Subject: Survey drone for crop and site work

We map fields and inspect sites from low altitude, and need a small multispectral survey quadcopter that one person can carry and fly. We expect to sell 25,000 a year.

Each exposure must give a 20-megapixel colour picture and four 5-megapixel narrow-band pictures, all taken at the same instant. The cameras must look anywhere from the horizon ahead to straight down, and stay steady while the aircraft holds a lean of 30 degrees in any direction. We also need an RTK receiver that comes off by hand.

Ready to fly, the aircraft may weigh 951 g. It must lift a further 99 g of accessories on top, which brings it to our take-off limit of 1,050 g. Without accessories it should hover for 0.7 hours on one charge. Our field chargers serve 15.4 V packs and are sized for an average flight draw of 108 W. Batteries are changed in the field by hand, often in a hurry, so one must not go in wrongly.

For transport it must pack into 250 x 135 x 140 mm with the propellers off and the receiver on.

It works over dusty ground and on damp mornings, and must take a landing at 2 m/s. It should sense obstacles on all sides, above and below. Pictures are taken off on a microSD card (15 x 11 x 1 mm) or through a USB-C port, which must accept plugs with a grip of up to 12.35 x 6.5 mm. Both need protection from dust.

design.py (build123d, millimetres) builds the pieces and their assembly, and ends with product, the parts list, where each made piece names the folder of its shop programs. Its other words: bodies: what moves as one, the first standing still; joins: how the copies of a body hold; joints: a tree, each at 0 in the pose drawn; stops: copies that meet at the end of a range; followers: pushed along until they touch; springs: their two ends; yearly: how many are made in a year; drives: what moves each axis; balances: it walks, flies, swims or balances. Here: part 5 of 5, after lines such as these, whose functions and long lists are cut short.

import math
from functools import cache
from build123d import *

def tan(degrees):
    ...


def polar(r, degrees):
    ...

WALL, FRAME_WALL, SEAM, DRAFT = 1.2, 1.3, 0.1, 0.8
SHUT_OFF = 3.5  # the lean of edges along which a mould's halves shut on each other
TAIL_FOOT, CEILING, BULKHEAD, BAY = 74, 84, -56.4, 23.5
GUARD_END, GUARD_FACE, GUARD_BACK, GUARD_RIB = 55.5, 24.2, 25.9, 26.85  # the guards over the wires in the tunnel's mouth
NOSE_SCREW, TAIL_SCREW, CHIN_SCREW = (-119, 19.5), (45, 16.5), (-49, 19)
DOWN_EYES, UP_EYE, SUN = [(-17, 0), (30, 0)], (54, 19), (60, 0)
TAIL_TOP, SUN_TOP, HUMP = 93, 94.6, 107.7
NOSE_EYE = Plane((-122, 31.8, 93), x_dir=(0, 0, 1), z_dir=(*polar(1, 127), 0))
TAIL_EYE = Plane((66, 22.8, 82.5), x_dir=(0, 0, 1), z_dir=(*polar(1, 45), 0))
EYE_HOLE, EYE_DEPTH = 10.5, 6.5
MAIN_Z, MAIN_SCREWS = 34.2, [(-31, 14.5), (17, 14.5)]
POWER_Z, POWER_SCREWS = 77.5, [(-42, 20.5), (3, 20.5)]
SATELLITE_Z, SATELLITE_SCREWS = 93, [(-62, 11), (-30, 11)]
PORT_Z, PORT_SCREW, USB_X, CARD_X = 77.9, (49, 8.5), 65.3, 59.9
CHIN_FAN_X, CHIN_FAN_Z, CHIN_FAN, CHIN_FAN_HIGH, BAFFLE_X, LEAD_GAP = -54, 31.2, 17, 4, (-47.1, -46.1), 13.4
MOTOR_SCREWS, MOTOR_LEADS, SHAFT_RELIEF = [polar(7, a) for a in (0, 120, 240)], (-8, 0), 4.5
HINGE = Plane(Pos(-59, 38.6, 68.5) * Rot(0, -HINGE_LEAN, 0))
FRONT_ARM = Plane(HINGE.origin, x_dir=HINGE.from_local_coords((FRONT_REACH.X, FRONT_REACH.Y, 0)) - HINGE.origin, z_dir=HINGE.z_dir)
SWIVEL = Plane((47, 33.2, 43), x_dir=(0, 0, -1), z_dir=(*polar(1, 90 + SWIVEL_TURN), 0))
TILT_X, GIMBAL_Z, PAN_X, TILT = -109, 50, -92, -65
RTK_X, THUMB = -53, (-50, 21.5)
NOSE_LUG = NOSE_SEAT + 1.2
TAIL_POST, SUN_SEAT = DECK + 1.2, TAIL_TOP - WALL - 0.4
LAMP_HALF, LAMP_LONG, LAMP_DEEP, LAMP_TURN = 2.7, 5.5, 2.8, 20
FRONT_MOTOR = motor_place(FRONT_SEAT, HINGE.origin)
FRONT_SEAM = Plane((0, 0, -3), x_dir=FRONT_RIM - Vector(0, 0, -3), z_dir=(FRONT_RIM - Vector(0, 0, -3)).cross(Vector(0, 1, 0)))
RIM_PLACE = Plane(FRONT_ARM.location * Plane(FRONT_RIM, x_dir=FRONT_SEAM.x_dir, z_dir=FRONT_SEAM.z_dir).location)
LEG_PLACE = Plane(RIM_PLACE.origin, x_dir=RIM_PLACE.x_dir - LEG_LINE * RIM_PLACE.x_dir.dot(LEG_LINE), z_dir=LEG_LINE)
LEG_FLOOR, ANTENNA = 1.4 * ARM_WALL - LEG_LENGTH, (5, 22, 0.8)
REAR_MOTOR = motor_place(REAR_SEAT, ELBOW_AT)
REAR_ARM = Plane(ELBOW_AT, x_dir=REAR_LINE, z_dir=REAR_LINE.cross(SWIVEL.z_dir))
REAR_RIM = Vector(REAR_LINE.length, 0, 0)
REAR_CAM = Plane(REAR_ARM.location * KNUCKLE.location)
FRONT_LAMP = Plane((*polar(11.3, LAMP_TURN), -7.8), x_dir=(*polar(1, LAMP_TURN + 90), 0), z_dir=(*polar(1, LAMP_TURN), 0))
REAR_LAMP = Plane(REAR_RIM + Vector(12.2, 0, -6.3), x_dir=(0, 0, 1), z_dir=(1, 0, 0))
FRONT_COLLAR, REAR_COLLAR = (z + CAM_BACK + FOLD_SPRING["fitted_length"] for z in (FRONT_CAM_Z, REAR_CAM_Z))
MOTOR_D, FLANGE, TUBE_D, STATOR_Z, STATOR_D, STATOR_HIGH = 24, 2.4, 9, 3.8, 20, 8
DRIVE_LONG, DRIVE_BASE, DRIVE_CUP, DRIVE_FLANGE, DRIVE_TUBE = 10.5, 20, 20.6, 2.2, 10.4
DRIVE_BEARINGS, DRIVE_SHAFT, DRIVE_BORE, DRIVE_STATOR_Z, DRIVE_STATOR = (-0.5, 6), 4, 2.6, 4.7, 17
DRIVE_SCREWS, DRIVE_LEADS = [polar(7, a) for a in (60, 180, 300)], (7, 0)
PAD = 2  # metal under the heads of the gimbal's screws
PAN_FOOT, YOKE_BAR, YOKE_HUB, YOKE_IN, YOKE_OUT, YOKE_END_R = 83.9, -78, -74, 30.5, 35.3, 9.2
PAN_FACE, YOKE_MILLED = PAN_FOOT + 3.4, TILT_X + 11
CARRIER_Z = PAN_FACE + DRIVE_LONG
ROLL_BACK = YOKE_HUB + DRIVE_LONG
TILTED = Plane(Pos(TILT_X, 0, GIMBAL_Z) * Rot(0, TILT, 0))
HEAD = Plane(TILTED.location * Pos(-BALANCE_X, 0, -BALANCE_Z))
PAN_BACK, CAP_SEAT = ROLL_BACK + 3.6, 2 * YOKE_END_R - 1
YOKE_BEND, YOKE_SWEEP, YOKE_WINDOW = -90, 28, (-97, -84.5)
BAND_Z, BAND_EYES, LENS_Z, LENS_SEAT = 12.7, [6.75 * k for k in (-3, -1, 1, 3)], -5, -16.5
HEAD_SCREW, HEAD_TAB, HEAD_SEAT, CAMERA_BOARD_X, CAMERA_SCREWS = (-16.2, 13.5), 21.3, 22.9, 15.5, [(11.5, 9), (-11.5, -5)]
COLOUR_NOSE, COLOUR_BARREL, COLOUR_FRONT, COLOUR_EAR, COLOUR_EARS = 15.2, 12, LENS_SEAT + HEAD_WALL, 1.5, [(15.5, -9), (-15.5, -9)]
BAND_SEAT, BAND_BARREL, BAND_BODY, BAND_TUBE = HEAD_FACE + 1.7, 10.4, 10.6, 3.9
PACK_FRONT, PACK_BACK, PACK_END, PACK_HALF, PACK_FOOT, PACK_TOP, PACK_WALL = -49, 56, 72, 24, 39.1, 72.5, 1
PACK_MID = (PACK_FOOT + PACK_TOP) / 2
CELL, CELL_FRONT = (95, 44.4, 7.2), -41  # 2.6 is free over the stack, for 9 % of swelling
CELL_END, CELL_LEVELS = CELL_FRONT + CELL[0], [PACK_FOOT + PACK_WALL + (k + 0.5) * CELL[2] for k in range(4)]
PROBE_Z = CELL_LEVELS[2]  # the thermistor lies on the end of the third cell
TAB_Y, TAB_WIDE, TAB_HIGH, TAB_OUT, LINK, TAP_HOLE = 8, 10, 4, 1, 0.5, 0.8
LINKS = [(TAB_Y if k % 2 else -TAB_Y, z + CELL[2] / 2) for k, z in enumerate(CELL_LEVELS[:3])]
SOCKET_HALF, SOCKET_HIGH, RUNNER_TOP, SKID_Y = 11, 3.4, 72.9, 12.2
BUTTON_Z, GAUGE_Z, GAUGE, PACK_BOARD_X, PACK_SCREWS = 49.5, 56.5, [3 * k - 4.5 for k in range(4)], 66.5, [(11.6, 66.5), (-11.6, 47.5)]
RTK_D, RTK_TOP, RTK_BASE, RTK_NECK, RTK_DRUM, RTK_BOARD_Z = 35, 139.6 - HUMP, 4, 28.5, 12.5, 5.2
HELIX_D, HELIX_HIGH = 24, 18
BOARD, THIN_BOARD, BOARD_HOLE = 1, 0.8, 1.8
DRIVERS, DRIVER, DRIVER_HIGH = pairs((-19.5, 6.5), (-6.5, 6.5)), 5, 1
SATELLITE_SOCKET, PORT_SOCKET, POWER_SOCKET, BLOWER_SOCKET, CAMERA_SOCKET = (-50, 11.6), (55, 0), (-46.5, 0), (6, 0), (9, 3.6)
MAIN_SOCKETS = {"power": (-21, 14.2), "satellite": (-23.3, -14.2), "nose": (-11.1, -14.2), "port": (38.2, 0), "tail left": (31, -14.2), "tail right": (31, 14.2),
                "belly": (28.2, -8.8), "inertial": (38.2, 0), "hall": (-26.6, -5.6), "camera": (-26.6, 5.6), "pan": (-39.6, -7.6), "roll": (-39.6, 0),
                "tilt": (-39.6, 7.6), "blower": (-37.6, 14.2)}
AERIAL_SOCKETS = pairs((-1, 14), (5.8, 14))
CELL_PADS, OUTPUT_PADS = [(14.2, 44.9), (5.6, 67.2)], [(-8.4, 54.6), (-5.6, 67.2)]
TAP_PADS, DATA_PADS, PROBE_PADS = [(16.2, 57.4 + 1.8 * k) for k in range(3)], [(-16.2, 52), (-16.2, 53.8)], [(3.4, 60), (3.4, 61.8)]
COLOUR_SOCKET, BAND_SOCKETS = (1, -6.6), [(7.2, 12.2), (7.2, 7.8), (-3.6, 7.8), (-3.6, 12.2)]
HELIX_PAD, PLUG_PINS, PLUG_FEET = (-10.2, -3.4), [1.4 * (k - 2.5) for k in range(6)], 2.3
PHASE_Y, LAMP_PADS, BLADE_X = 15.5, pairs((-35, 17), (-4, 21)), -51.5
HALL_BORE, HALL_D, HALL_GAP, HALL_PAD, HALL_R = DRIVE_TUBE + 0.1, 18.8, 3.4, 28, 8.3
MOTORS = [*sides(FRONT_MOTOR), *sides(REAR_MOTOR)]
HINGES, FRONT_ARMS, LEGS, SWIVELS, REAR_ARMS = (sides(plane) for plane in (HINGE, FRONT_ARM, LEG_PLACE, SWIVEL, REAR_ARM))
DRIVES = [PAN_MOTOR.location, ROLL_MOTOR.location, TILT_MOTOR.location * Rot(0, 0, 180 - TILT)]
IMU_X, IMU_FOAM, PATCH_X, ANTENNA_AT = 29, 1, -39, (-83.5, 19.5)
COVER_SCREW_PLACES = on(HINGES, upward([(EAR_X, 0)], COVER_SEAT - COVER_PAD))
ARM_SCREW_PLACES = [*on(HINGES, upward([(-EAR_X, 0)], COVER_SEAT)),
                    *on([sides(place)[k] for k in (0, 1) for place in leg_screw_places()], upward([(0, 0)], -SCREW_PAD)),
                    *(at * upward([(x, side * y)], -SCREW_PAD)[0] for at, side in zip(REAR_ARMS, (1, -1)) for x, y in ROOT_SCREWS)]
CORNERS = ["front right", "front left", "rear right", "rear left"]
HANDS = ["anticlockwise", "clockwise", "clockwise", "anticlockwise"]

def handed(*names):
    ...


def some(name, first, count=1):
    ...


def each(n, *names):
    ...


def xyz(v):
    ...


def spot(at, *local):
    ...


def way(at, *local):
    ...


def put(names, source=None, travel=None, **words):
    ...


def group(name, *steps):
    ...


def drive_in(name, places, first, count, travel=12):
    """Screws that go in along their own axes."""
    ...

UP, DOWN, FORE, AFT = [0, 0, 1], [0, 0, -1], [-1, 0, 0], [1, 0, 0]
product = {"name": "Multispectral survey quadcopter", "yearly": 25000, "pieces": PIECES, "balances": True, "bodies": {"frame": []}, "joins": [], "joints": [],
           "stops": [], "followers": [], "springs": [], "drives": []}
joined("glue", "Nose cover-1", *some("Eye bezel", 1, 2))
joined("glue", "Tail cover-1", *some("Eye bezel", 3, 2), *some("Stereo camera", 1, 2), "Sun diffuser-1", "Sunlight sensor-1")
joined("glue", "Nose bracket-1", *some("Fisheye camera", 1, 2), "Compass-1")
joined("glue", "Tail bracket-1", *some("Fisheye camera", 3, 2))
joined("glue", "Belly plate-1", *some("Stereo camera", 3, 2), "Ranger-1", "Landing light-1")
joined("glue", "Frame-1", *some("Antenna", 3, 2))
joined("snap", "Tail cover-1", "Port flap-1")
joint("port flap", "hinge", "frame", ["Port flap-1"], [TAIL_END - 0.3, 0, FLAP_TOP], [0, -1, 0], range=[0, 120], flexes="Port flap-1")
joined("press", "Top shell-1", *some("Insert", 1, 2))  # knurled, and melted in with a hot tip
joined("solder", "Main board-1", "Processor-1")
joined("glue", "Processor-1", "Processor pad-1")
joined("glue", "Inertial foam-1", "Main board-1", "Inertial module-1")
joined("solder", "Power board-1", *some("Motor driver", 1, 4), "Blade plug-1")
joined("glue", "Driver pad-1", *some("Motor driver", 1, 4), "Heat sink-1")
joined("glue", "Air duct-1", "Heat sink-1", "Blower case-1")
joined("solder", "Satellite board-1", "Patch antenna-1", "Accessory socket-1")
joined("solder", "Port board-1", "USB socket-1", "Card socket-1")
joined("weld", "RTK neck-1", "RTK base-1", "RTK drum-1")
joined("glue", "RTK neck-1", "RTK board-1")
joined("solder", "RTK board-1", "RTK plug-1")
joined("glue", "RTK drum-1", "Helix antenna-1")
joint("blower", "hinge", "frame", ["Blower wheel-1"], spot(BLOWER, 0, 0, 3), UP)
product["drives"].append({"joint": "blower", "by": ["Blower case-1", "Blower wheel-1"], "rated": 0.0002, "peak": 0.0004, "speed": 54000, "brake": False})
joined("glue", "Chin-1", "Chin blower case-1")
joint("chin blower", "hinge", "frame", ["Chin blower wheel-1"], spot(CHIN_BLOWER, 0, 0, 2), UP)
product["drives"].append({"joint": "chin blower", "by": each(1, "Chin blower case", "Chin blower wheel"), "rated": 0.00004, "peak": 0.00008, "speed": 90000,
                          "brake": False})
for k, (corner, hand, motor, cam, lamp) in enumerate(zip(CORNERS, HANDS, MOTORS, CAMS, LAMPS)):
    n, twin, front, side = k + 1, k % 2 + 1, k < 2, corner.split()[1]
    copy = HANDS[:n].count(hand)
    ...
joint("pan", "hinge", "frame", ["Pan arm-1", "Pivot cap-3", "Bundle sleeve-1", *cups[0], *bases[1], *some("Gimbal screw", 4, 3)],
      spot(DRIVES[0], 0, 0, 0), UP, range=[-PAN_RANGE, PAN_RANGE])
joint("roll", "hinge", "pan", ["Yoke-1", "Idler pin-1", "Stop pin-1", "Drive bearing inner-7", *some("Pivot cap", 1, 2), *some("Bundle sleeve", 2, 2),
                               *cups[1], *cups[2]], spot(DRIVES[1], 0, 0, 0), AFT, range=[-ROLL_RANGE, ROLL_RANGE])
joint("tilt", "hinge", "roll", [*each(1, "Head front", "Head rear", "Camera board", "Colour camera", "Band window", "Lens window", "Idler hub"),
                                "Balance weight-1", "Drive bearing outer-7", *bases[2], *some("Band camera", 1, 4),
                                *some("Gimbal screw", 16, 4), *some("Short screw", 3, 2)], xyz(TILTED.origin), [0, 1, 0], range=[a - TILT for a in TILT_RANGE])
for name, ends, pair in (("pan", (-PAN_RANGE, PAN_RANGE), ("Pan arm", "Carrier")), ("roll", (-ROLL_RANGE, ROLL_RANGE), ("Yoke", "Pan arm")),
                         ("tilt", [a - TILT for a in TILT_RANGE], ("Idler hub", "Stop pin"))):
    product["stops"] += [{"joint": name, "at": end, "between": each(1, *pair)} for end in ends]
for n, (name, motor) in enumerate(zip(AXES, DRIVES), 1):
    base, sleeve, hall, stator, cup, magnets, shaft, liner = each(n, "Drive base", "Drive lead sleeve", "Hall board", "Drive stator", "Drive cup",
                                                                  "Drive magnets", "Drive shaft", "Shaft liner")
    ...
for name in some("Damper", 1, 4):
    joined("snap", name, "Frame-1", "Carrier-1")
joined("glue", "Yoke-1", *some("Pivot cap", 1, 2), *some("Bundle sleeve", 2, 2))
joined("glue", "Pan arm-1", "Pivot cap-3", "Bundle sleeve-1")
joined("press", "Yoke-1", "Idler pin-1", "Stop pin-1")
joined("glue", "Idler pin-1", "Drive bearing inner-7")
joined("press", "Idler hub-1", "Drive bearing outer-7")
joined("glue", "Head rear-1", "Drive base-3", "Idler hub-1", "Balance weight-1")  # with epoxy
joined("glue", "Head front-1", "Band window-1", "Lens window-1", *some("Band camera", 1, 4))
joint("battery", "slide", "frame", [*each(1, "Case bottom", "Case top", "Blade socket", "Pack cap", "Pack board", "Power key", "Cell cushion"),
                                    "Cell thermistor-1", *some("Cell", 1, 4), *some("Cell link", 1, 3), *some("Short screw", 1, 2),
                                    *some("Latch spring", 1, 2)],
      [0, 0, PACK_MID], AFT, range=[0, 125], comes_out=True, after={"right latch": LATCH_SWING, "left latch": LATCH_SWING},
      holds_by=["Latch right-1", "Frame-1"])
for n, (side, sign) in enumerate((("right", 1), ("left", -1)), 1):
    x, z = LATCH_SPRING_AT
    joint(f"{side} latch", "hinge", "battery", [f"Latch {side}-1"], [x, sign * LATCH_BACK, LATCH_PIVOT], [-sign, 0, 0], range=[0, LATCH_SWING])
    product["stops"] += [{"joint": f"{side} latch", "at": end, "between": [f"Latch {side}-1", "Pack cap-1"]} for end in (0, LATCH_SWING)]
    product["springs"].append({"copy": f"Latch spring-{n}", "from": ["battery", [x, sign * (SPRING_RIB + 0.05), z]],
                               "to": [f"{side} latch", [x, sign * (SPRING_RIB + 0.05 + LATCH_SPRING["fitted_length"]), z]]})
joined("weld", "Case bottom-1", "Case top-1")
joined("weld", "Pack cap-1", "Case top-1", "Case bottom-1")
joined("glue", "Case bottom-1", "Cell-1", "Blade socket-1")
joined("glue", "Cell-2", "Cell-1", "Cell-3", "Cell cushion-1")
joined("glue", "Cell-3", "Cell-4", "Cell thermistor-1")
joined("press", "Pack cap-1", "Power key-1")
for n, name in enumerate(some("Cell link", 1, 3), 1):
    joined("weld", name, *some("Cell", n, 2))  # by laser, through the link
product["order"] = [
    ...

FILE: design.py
    group("ports", put("Port board-1"), put("USB socket-1", UP, 6), put("Card socket-1", DOWN, 6)),
    group("top", put("Top shell-1"), put(some("Insert", 1, 2), UP, 8), put("@satellite", DOWN, 25), put(some("Board screw", 9, 4), DOWN, 20)),
    group("receiver", put("RTK board-1"), put("RTK plug-1", DOWN, 8)),
    group("radome", put("RTK drum-1"), put("Helix antenna-1", DOWN, 22)),
    group("RTK", put("RTK neck-1"), put("@receiver", UP, 25), put("RTK base-1", DOWN, 20), put("@radome", UP, 10)),
    group("cap", put("Pack cap-1"), put("Power key-1", FORE, 20), put("Pack board-1", FORE, 15), put(some("Short screw", 1, 2), FORE, 18),
          put(["Latch right-1", "Latch left-1"], FORE, 15), put(some("Latch spring", 1, 2), FORE, 15)),
    group("battery", put("Case bottom-1"), *(put(name, UP, 30) for name in [*some("Cell", 1, 4), "Cell cushion-1", "Blade socket-1"]),
          put([*some("Cell link", 1, 3), "Cell thermistor-1"], AFT, 6), put("Case top-1", UP, 22), put("@cap", AFT, 10)),
    group("aircraft", put("Frame-1"),
          put(some("Antenna", 3, 2), UP, 12),
          *(step for k in (0, 1) for step in (
              put(f"@{CORNERS[k]} arm", way(FRONT_ARMS[k], 1, 0, 0), 30), put(f"@{CORNERS[k]} cartridge", way(HINGES[k], 0, 0, -1), 22),
              *drive_in("Arm screw", ARM_SCREW_PLACES, k + 1, 1),
              put(f"{handed('Hinge cover')[k]}-1", way(HINGES[k], 0, 0, -1), 12), *drive_in("Cover screw", COVER_SCREW_PLACES, k + 1, 1),
              put(f"@{CORNERS[k + 2]} arm", DOWN, 25), put(f"Shell screw-{9 + k}", DOWN, 15), put(f"Hanger screw-{k + 1}", UP, 15))),
          put("@power", UP, 40), put(some("Plug screw", 1, 2), FORE, 15), put(some("Board screw", 5, 4), UP, 15),
          put(["Blower case-1", "Blower wheel-1"], UP, 15), put(some("Board screw", 15, 2), UP, 15),
          put("@ports", UP, 15), put(some("Board screw", 13, 2), UP, 15), put("Air duct-1", UP, 18),
          put(some("Damper", 1, 4), UP, 10), put("Carrier-1", UP, 18), put("@nose", FORE, 30), put(some("Deck screw", 7, 2), DOWN, 20),
          put("@gimbal", DOWN, 70), put(some("Gimbal screw", 1, 3), UP, 12),
          put("@top", [round(tan(SHUT_OFF), 3), 0, 1], 35), put(each(1, *handed("Wire guard")), UP, 42), put("@tail", UP, 25),
          put(some("Deck screw", 1, 6), DOWN, 52), put(some("Shell screw", 1, 2), DOWN, 20),
          put("@main", DOWN, 12), put(some("Board screw", 1, 4), DOWN, 12), put("@belly", DOWN, 15), put("@chin", DOWN, 12),
          put(some("Shell screw", 3, 6), DOWN, 15),
          put("@RTK", UP, 15), put(some("Thumb screw", 1, 2), UP, 15)),
    put("@battery"), put("@aircraft", FORE, 130),
    *(put(f"@{corner} propeller", way(motor), 12, turn={"at": spot(motor, 0, 0, 0), "axis": way(motor), "angle": -90 if hand == "clockwise" else 90})
      for corner, hand, motor in zip(CORNERS, HANDS, MOTORS)),
]


def flying(turns, **gimbal):
    return {**{f"{corner} rotor": 360 * turns * (-1 if hand == "clockwise" else 1) for corner, hand in zip(CORNERS, HANDS)},
            "blower": 360 * turns, "chin blower": 360 * turns, **gimbal}


product["show"] = [{"move": flying(2, tilt=-TILT), "seconds": 1.5, "steady": True}, {"move": flying(4, pan=24, roll=25), "seconds": 1.2, "steady": True},
                   {"move": flying(7, pan=-24, roll=-25), "seconds": 1.6, "steady": True},
                   {"move": flying(10, pan=0, roll=0, tilt=-90 - TILT), "seconds": 1.7, "steady": True}]
product["tools"] = [{"on": "RTK base-1", "at": [RTK_X, 0, HUMP], "payload_kg": 0.099}]
product["spec"] = {"grams": 951, "volts": 15.4, "watts": 108, "run_hours": 0.7}


# ---------------------------------------------------------------- the wiring
#
# VBAT   15.4 V, 16 A steady and 25 A peak: four cells -> pack board (30 A fuse, two switches in the plus line, shunt, monitor, thermistor
#        on the cells) -> blades -> power board
#        rotor motors  four drivers on the power board, 8 A each; three wires through each arm
#        main board    1.6 A at most through a 2 A fuse and a twelve-core lead, four cores for each pole
# +5V    power board's converter, 2 A: blower, and two bridges that switch and reverse the red and green arm lamps (two-core leads);
#        56 ohm in each core hold a chafed lead to 45 mA
# +5VG   main board's converter, 3 A: three gimbal drivers, 0.8 A each, with a three-core lead and a 2 A plug to each motor
# +5V    main board's converter, 2 A: camera board (0.5 A), satellite board and through its socket the RTK module (0.4 A), landing light (0.2 A),
#        chin blower (0.06 A)
# +3V3   main board's converter, 2 A: processor's ports, radio front ends, Hall sensors, eight vision cameras, ranger, sunlight sensor,
#        compass (in the nose's plug), inertial module, port board
# +0V9   main board's converter, 3 A: processor's core
# +3V3   camera board's converter: the five cameras of the head, and its gyro, which the gimbal's controller reads through the head's eight-core lead
# Data   the inertial module has an SPI bus of its own; the pack and the motor controllers each have a serial line, and the pack's monitor bus stays inside it;
#        the eight vision cameras share one clock and one frame pulse, and are enabled one by one to take their addresses
# The rotors run without sensors, from the current and voltage of each phase, and no axis has a brake.
# The power key opens the pack's switches, which cuts all drives.

HEAVY, WIRE, THIN, FINE, FLAT, LOOM, BOW = 2.8, 1, 0.8, 0.6, 0.3, 1.3, 14
product["cables"] = []


def run(body, *points, at=Plane.XY):
    return [(body, at.from_local_coords(point)) for point in points]


def hull(*points):
    return run("frame", *points)


def mirrored(corners):
    return [(body.replace("right", "left"), Vector(p.X, -p.Y, p.Z)) for body, p in corners]


def beside(corners, offset):
    """The way of one wire in a bundle."""
    shifted, points = [], [p for _, p in corners]
    ways = [(b - a).normalized() for a, b in zip(points, points[1:])]
    for (body, p), before, after in zip(corners, [ways[0], *ways], [*ways, ways[-1]]):
        offset = offset - before * (offset.dot(before + after) / before.dot(before + after))
        shifted.append((body, p + offset))
    return shifted


def cable(d, corners, colour="black"):
    """Straight from corner to corner, and round each in a bend. At a corner between two bodies ("arm/frame") it hangs in a free bow."""
    points = [p for _, p in corners]
    ways = [(b - a).normalized() for a, b in zip(points, points[1:])]
    setbacks = [0, *(BOW if "/" in body else 3.8 * d * tan(a.get_angle(b) / 2) + 0.3 for (body, _), a, b in zip(corners[1:], ways, ways[1:])), 0]
    room = [min(1, 0.9 * (q - p).length / (a + b or 1)) for p, q, a, b in zip(points, points[1:], setbacks, setbacks[1:])]
    stations = [[corners[0][0], xyz(points[0]), xyz(ways[0])]]
    for k, (body, p) in enumerate(corners[1:-1], 1):
        setback, bodies = setbacks[k] * min(room[k - 1], room[k]), body.split("/")
        stations += [[bodies[0], xyz(p - ways[k - 1] * setback), xyz(ways[k - 1])], [bodies[-1], xyz(p + ways[k] * setback), xyz(ways[k])]]
    product["cables"].append({"d": d, "finish": f"{colour} rubber", "through": [*stations, [corners[-1][0], xyz(points[-1]), xyz(ways[-1])]]})


def on_both_sides(d, corners, colour="black"):
    cable(d, corners, colour)
    cable(d, mirrored(corners), colour)


POWER_TOP, PLUG_Z, UNDER = POWER_Z + BOARD, MAIN_Z - BOARD - 1, MAIN_Z - BOARD - 2.3


def down_to(x, y, high):
    """Into a hole of the power board."""
    return hull((x, y, high), (x, y, POWER_TOP))


def plugged(name, *before):
    """Under the main board to one of its sockets."""
    return hull(*((x, y, UNDER) for x, y in before), (*MAIN_SOCKETS[name], PLUG_Z))


def front_well(x, y):
    """From the upper deck down in front of the battery, and through the lower deck."""
    side = math.copysign(1, y)
    return hull((x, y, 58), (x, y - side * 11, 46), (x, y - side * 11, UNDER))

def aerial(n, side_y):
    x, y = AERIAL_SOCKETS[2 * n]
    return hull((-40, side_y, UNDER), (x - 4, side_y, UNDER), (x, y, PLUG_Z))


# Front arms: the five leads lie one above the other, and swing in a free bow from the arm's root through the barrel's opening into the flank
ARM = "front right arm"
front_way = [*run(ARM, (104, 0, 3.2), (30, -1.5, 4), at=Plane(FRONT_ARM.location * FRONT_SEAM.location)),
             *run(ARM, (18, -1.6, 1), at=FRONT_ARM), *run(f"{ARM}/frame", (9.6, 3.2, 0.5), at=HINGE), *hull((-51.4, 20.4, 68.6), (-50.6, 20.4, 83))]
for k, colour in zip((-1, 0, 1), ("red", "black", "white")):
    wire = beside([*run(ARM, (*MOTOR_LEADS, STATOR_Z - 1), (MOTOR_LEADS[0] + 0.3, 0, -6.4), at=FRONT_MOTOR), *front_way], FRONT_MOTOR.x_dir * (1.02 * k))
    on_both_sides(WIRE, [*wire, *hull((-33, 17.6 + 1.1 * k, 83)), *down_to(DRIVERS[0][0] + 3.4 * k, PHASE_Y, 83 + 0.5 * k)], colour)
lamp_lead = [*run(ARM, (0, 3.6, 0.6 - LAMP_DEEP - THIN_BOARD), (0, 3.6, -9), at=Plane(LEG_PLACE.location * FRONT_LAMP.location)),
             *run(ARM, (-4, 2.4, 0.9), (-14, 2, 1), at=RIM_PLACE), *beside(front_way, FRONT_ARM.z_dir * -1.95)]
on_both_sides(FINE, [*lamp_lead, *down_to(*LAMP_PADS[0], 81.5)])
coax = [*run(ARM, (0, 0, LEG_FLOOR + ANTENNA[1]), (0, 0, -8), at=LEG_PLACE), *run(ARM, (-4, -2.4, 0.9), (-14, -2, 1), at=RIM_PLACE),
        *beside(front_way[:-2], FRONT_ARM.z_dir * -2.75)]
on_both_sides(THIN, [*coax, *hull((-50.6, 22, 65.8)), *front_well(-50.6, 22), *aerial(0, 11.4)], "grey")

# Rear arms: four leads turn in the knuckle's dome, pass through the lined pin, and rise side by side behind the wire guard
ARM = "rear right arm"
DOME, WELL_Y = REAR_COLLAR + 6.5, GUARD_BACK + 0.54
rear_way = [*run(ARM, (100, 0, 0), (22, 3.6, 0), at=REAR_ARM), *run(ARM, (0, -8, DOME), (0, 0, DOME), (0, 0, REAR_COLLAR), at=REAR_CAM),
            *run("frame", (0, 0, 0), (0, 0, -4), at=SWIVEL)]


def up_the_well(lead, x):
    """From the pin's mouth to the upper deck, and forward along it; the leads that rise further aft lie higher."""
    mouth, top = lead[-1][1], x + 31.6
    foot = mouth + SWIVEL.z_dir * ((WELL_Y - mouth.Y) / SWIVEL.z_dir.Y)
    return [*lead[:-1], *hull(foot, (x, WELL_Y, 54), (x, WELL_Y, top), (20, 26, top), (9, 23, 83))]


for k, (u, v), colour in zip((-1, 0, 1), ((0.53, 0.53), (-0.53, 0.53), (0.53, -0.53)), ("red", "black", "white")):
    wire = beside([*run(ARM, (*MOTOR_LEADS, STATOR_Z - 1), (*MOTOR_LEADS, -5.6), at=REAR_MOTOR), *rear_way], REAR_MOTOR.x_dir * -u + REAR_MOTOR.y_dir * v)
    on_both_sides(WIRE, [*up_the_well(wire, 49.2 + 1.04 * k), *hull((3, 16.8 - 1.1 * k, 83)), *down_to(DRIVERS[2][0] + 3.4 * k, PHASE_Y, 83 - 0.5 * k)], colour)
lamp_lead = [*run(ARM, (0, 3.6, 0.6 - LAMP_DEEP - THIN_BOARD), (0, 3.6, -6), at=Plane(REAR_ARM.location * REAR_LAMP.location)),
             *run(ARM, REAR_RIM + Vector(0, 0, -3), at=REAR_ARM), *beside(rear_way, REAR_ARM.z_dir * -0.53 - REAR_ARM.y_dir * 0.53)]
on_both_sides(FINE, [*up_the_well(lamp_lead, 51.05), *down_to(*LAMP_PADS[2], 82)])

# Between the boards
cable(LOOM, [*hull((*POWER_SOCKET, POWER_TOP + 1.5), (POWER_SOCKET[0], POWER_SOCKET[1], 85.5), (-53, 18.4, 85.5)),
             *hull((-53, 18.4, 60), (-53, 9.6, 46), (-53, 9.6, UNDER + 0.3)), *plugged("power", (-44, 11.4), (-26, 10.6))], "red")
cable(LOOM, [*hull((*SATELLITE_SOCKET, SATELLITE_Z + BOARD + 1), (SATELLITE_SOCKET[0], 22, SATELLITE_Z + BOARD + 4), (-50, 22, 85.6), (-53, -18.4, 87.5),
                   (-53, -18.4, 60), (-53, -9.6, 46), (-53, -9.6, UNDER + 0.3)), *plugged("satellite", (-44, -11.4), (-28, -10.6))])
cable(FINE, hull((*BLOWER_SOCKET, POWER_TOP + 1), (9.6, 0, POWER_TOP + 1), (9.6, 6, POWER_TOP + 1), (11, 7, POWER_TOP + 1)), "red")
cable(FINE, hull((IMU_X + 6.5, 0, MAIN_Z + 1.9), (*MAIN_SOCKETS["inertial"], MAIN_Z + 1.9)))
cable(FINE, [*hull((CHIN_FAN_X + 3, CHIN_FAN / 2, PLUG_Z), (CHIN_FAN_X + 3, 12.2, PLUG_Z), (-43, 12.2, PLUG_Z)), *plugged("blower")], "red")

# Nose: the leads of the two fisheyes and the compass end in one plug, and all go down the left side, outside the dampers. Each antenna has its own.
from_nose = lambda y: [*hull((-96, -28, 87), (-88, -23.8, 86), (-78, y, 85.5), (-62, y, 85.5), (-53.2, y + 2, 85.5)), *front_well(-53.2, y + 2),
                       *plugged("nose", (-44, -11.4), (-32, -9.6), (-14, -10))]
eye_lead = run("frame", (0, 3.5, 1.2 - EYE_DEPTH), at=NOSE_EYE)
cable(FINE, [*mirrored(eye_lead), *hull((-111, -30.4, 91)), *from_nose(-25.6)])
cable(FINE, [*eye_lead, *hull((-111.6, 30, 93), (-111, -27, 93), (-104, -30.4, 89.4)), *from_nose(-25.3)])
cable(FINE, [*hull((NOSE_SCREW[0], -5, NOSE_LUG + 0.8), (-112, -14, NOSE_LUG), (-110.4, -27, 92.4), (-104, -29.8, 89)), *from_nose(-25)])
on_both_sides(THIN, [*hull((-77.5, ANTENNA_AT[1], CEILING + ANTENNA[2] + 0.4), (-72, 24.7, 86.4), (-62, 24.7, 86.4)),
                     *hull((-51.4, 18.2, 86.4), (-51.4, 18.2, 60), (-51.4, 10.6, 46), (-51.4, 10.6, UNDER)), *aerial(1, 10.6)], "grey")


# Tail: fisheyes, upward cameras, sunlight sensor and ports. The leads of each side go down behind that side's wire guard, to a plug of their own.
def rear_well(x):
    return hull((x + 1, 21.6, 78.4), (x, WELL_Y, 77.6), (x, WELL_Y, 36.7), (0.8 * x + 9.8, 22.6, 33.9), (47, 15.6, 34), (41, 15.6, UNDER + 0.3))


for side in (1, -1):
    hand = (lambda corners: corners) if side > 0 else mirrored
    home = plugged("tail right" if side > 0 else "tail left", (35, side * 15))
    cable(FINE, [*hand([*run("frame", (0, -3.5, 1.2 - EYE_DEPTH), at=TAIL_EYE), *hull((57.6, 23.6, 82)), *rear_well(47.3)]), *home])
    cable(FINE, [*hand([*hull((*UP_EYE, TAIL_TOP - 4.9), (*UP_EYE, 82)), *rear_well(46.7)]), *home])
cable(FINE, [*hull((*SUN, SUN_SEAT - 2), (*SUN, 86), (55.5, -12, 86)), *mirrored(rear_well(51.85)), *plugged("tail left", (35, -15))])
cable(THIN, [*hull((*PORT_SOCKET, PORT_Z + BOARD + 1.5), (*PORT_SOCKET, 85), (54.4, 13, 84)), *rear_well(51.85), *plugged("port", (38.2, 10))])

# Belly
for start, *before in (((DOWN_EYES[0][0] + 4.3, -2, 32), (-8, -6), (22, -8)), ((DOWN_EYES[1][0], -4.3, 32),), ((41.8, -7, 31.2), (35, -8.6)),
                       ((41.8, 7, 31.2), (38.6, 6), (38.6, -8.4))):
    cable(FINE, [*hull(start), *plugged("belly", *before)])

# Gimbal: a three-core lead to each motor, a four-core one to each Hall board and an eight-core one to the camera board.
# Five pass the pan shaft, three the roll shaft; they are threaded before their plugs are pressed on.
ABOVE, HALL_TOP = CARRIER_Z + PAD + 2.6, DRIVE_FLANGE + THIN_BOARD
to_carrier = hull((-43, -11.4, UNDER), (-52, -11.4, UNDER), (-52, -11.4, 42), (-52, -15, 52), (-52, -21.4, 62), (-52, -21.4, 86), (-70, -10, 90), (-78, -2, ABOVE))
to_roll = [*hull((PAN_X, 0, ABOVE), (PAN_X, 0, CARRIER_Z)),
           *run("pan", (PAN_X, 0, PAN_FACE + 1), (PAN_X, 0, PAN_FOOT - 0.2), (-78.3, 0, PAN_FOOT - 0.4), (-67.5, 0, 68.6), (PAN_BACK - 1.1, 0, 67.5),
                (PAN_BACK - 0.9, 0, GIMBAL_Z + 13))]
to_tilt = [*run("pan", (PAN_BACK - 1.1, 0, GIMBAL_Z), (ROLL_BACK - 1, 0, GIMBAL_Z)),
           *run("roll", (YOKE_HUB + 1, 0, GIMBAL_Z), (YOKE_BAR + 0.7, 0, GIMBAL_Z), (YOKE_BAR + 0.9, -17.6, GIMBAL_Z), (-86.4, -28, GIMBAL_Z),
                (YOKE_WINDOW[0] + 1.5, -33.6, GIMBAL_Z), (TILT_X, -34.2, GIMBAL_Z), (TILT_X, -YOKE_IN + 1, GIMBAL_Z)),
           *run("tilt", (0, DRIVE_LONG - YOKE_IN - 1, 0), (0, -15.6, 0), at=TILTED)]
strands = [Vector(0, *polar(0.6, 72 * k + 54)) for k in range(5)]
for axis, body, motor, back, route, offsets in (("pan", "frame", DRIVES[0], 2.6, to_carrier, (Vector(0, 1.3, 0), Vector(0, 1.95, 0))),
                                                ("roll", "pan", DRIVES[1], 1.6, [*to_carrier, *to_roll], strands[:2]),
                                                ("tilt", "tilt", DRIVES[2], 2.4, [*to_carrier, *to_roll, *to_tilt], strands[2:4])):
    x, (u, v) = DRIVE_LEADS[0] - 0.3, MAIN_SOCKETS[axis]
    turn = hull((u - 3, v, PLUG_Z), (u - 5.6, v - 2.4, PLUG_Z - 1)) if axis == "pan" else hull((u - 4.4, v, PLUG_Z), (u - 4.4, -11.4, UNDER))
    cable(FINE, [*hull((u, v, PLUG_Z)), *turn, *beside(route, offsets[0])[1:],
                 *run(body, (x, -0.4, -PAD - back), (x, -0.4, DRIVE_STATOR_Z - 0.4), at=Plane(motor))])
    cable(FINE, [*plugged("hall", (-31, -9.6))[::-1], *beside(route, offsets[1]),
                 *run(body, (x, 0.25, -PAD - back), (x, -0.1, HALL_TOP + 1.3), (*polar(DRIVE_LEADS[0], HALL_PAD), HALL_TOP + 0.4), at=Plane(motor))])
BACK = CAMERA_BOARD_X - BOARD - 1.5
cable(THIN, [*plugged("camera", (-30, -1), (-35, -10))[::-1], *beside([*to_carrier, *to_roll, *to_tilt], strands[4]),
             *run("tilt", (12.4, -15.4, -2), (BACK + 0.4, -CAMERA_SOCKET[0], -2), (BACK + 0.6, -CAMERA_SOCKET[0], CAMERA_SOCKET[1] - 1), at=HEAD)])
cable(THIN, run("tilt", *((x, -COLOUR_SOCKET[0], COLOUR_SOCKET[1]) for x in (COLOUR_FRONT + 26, BACK)), at=HEAD))
for y, (u, v) in zip(BAND_EYES, BAND_SOCKETS):
    cable(THIN, run("tilt", (BAND_SEAT + 8, y, BAND_Z), (-9, y * 0.8, BAND_Z), (6, -u, v), (BACK, -u, v), at=HEAD))

# Battery: two leads of 2.5 mm2 from the end tabs, and a tap from each link. The monitor counts its cells from the minus, so the highest link is its first.
# Plus and minus run to the socket as one laminated pair of 10 x 0.3 copper strips, whose fields cancel; it stands beside the cells, where they do not swell,
# with the data flex below it.
TABS, BOARD_BACK = CELL_END + TAB_OUT, PACK_BOARD_X - BOARD
for start, pad, colour in (((12, CELL_LEVELS[0] + 0.6), CELL_PADS[0], "red"), ((5.6, CELL_LEVELS[3] + 0.6), CELL_PADS[1], "black")):
    ends = [["battery", xyz((TABS, *start)), AFT], ["battery", xyz((BOARD_BACK, *pad)), AFT]]
    product["cables"].append({"d": HEAVY, "finish": f"{colour} rubber", "through": ends})
for link, pad in zip(LINKS[::-1], TAP_PADS):
    cable(FINE, run("battery", (TABS + LINK, *link), (59, *link), (62.6, *pad), (BOARD_BACK, *pad)), "white")
cable(FINE, run("battery", (CELL_END + 0.5, 0, PROBE_Z), (59, 0, PROBE_Z), (62.6, *PROBE_PADS[0]), (BOARD_BACK, *PROBE_PADS[0])), "white")
for layer, z, blade, pad, colour in ((0, 64, -6.8, OUTPUT_PADS[0], "red"), (1, 64, 6.8, OUTPUT_PADS[1], "black"), (0, 57.4, None, DATA_PADS[0], "white")):
    off, socket_x = FLAT * (0.6 + layer), PACK_FRONT + 6
    y, front, rear = -CELL[1] / 2 - off, CELL_FRONT - 1.3 - off, CELL_END + 0.3 + off
    start = [(socket_x, blade, PACK_MID + SOCKET_HIGH), (front, blade, z)] if blade else [(front, -SOCKET_HALF, z)]
    cable(FLAT, run("battery", *start, (front, y, z), (rear, y, z), (rear, -17 + layer, z), (58, -16 + layer, z), (62, *pad), (BOARD_BACK, *pad)), colour)

# RTK module
cable(THIN, hull((RTK_X + HELIX_PAD[0], HELIX_PAD[1], HUMP + RTK_BOARD_Z + BOARD), (RTK_X - 11, -3.6, HUMP + RTK_TOP - WALL - HELIX_HIGH)), "grey")
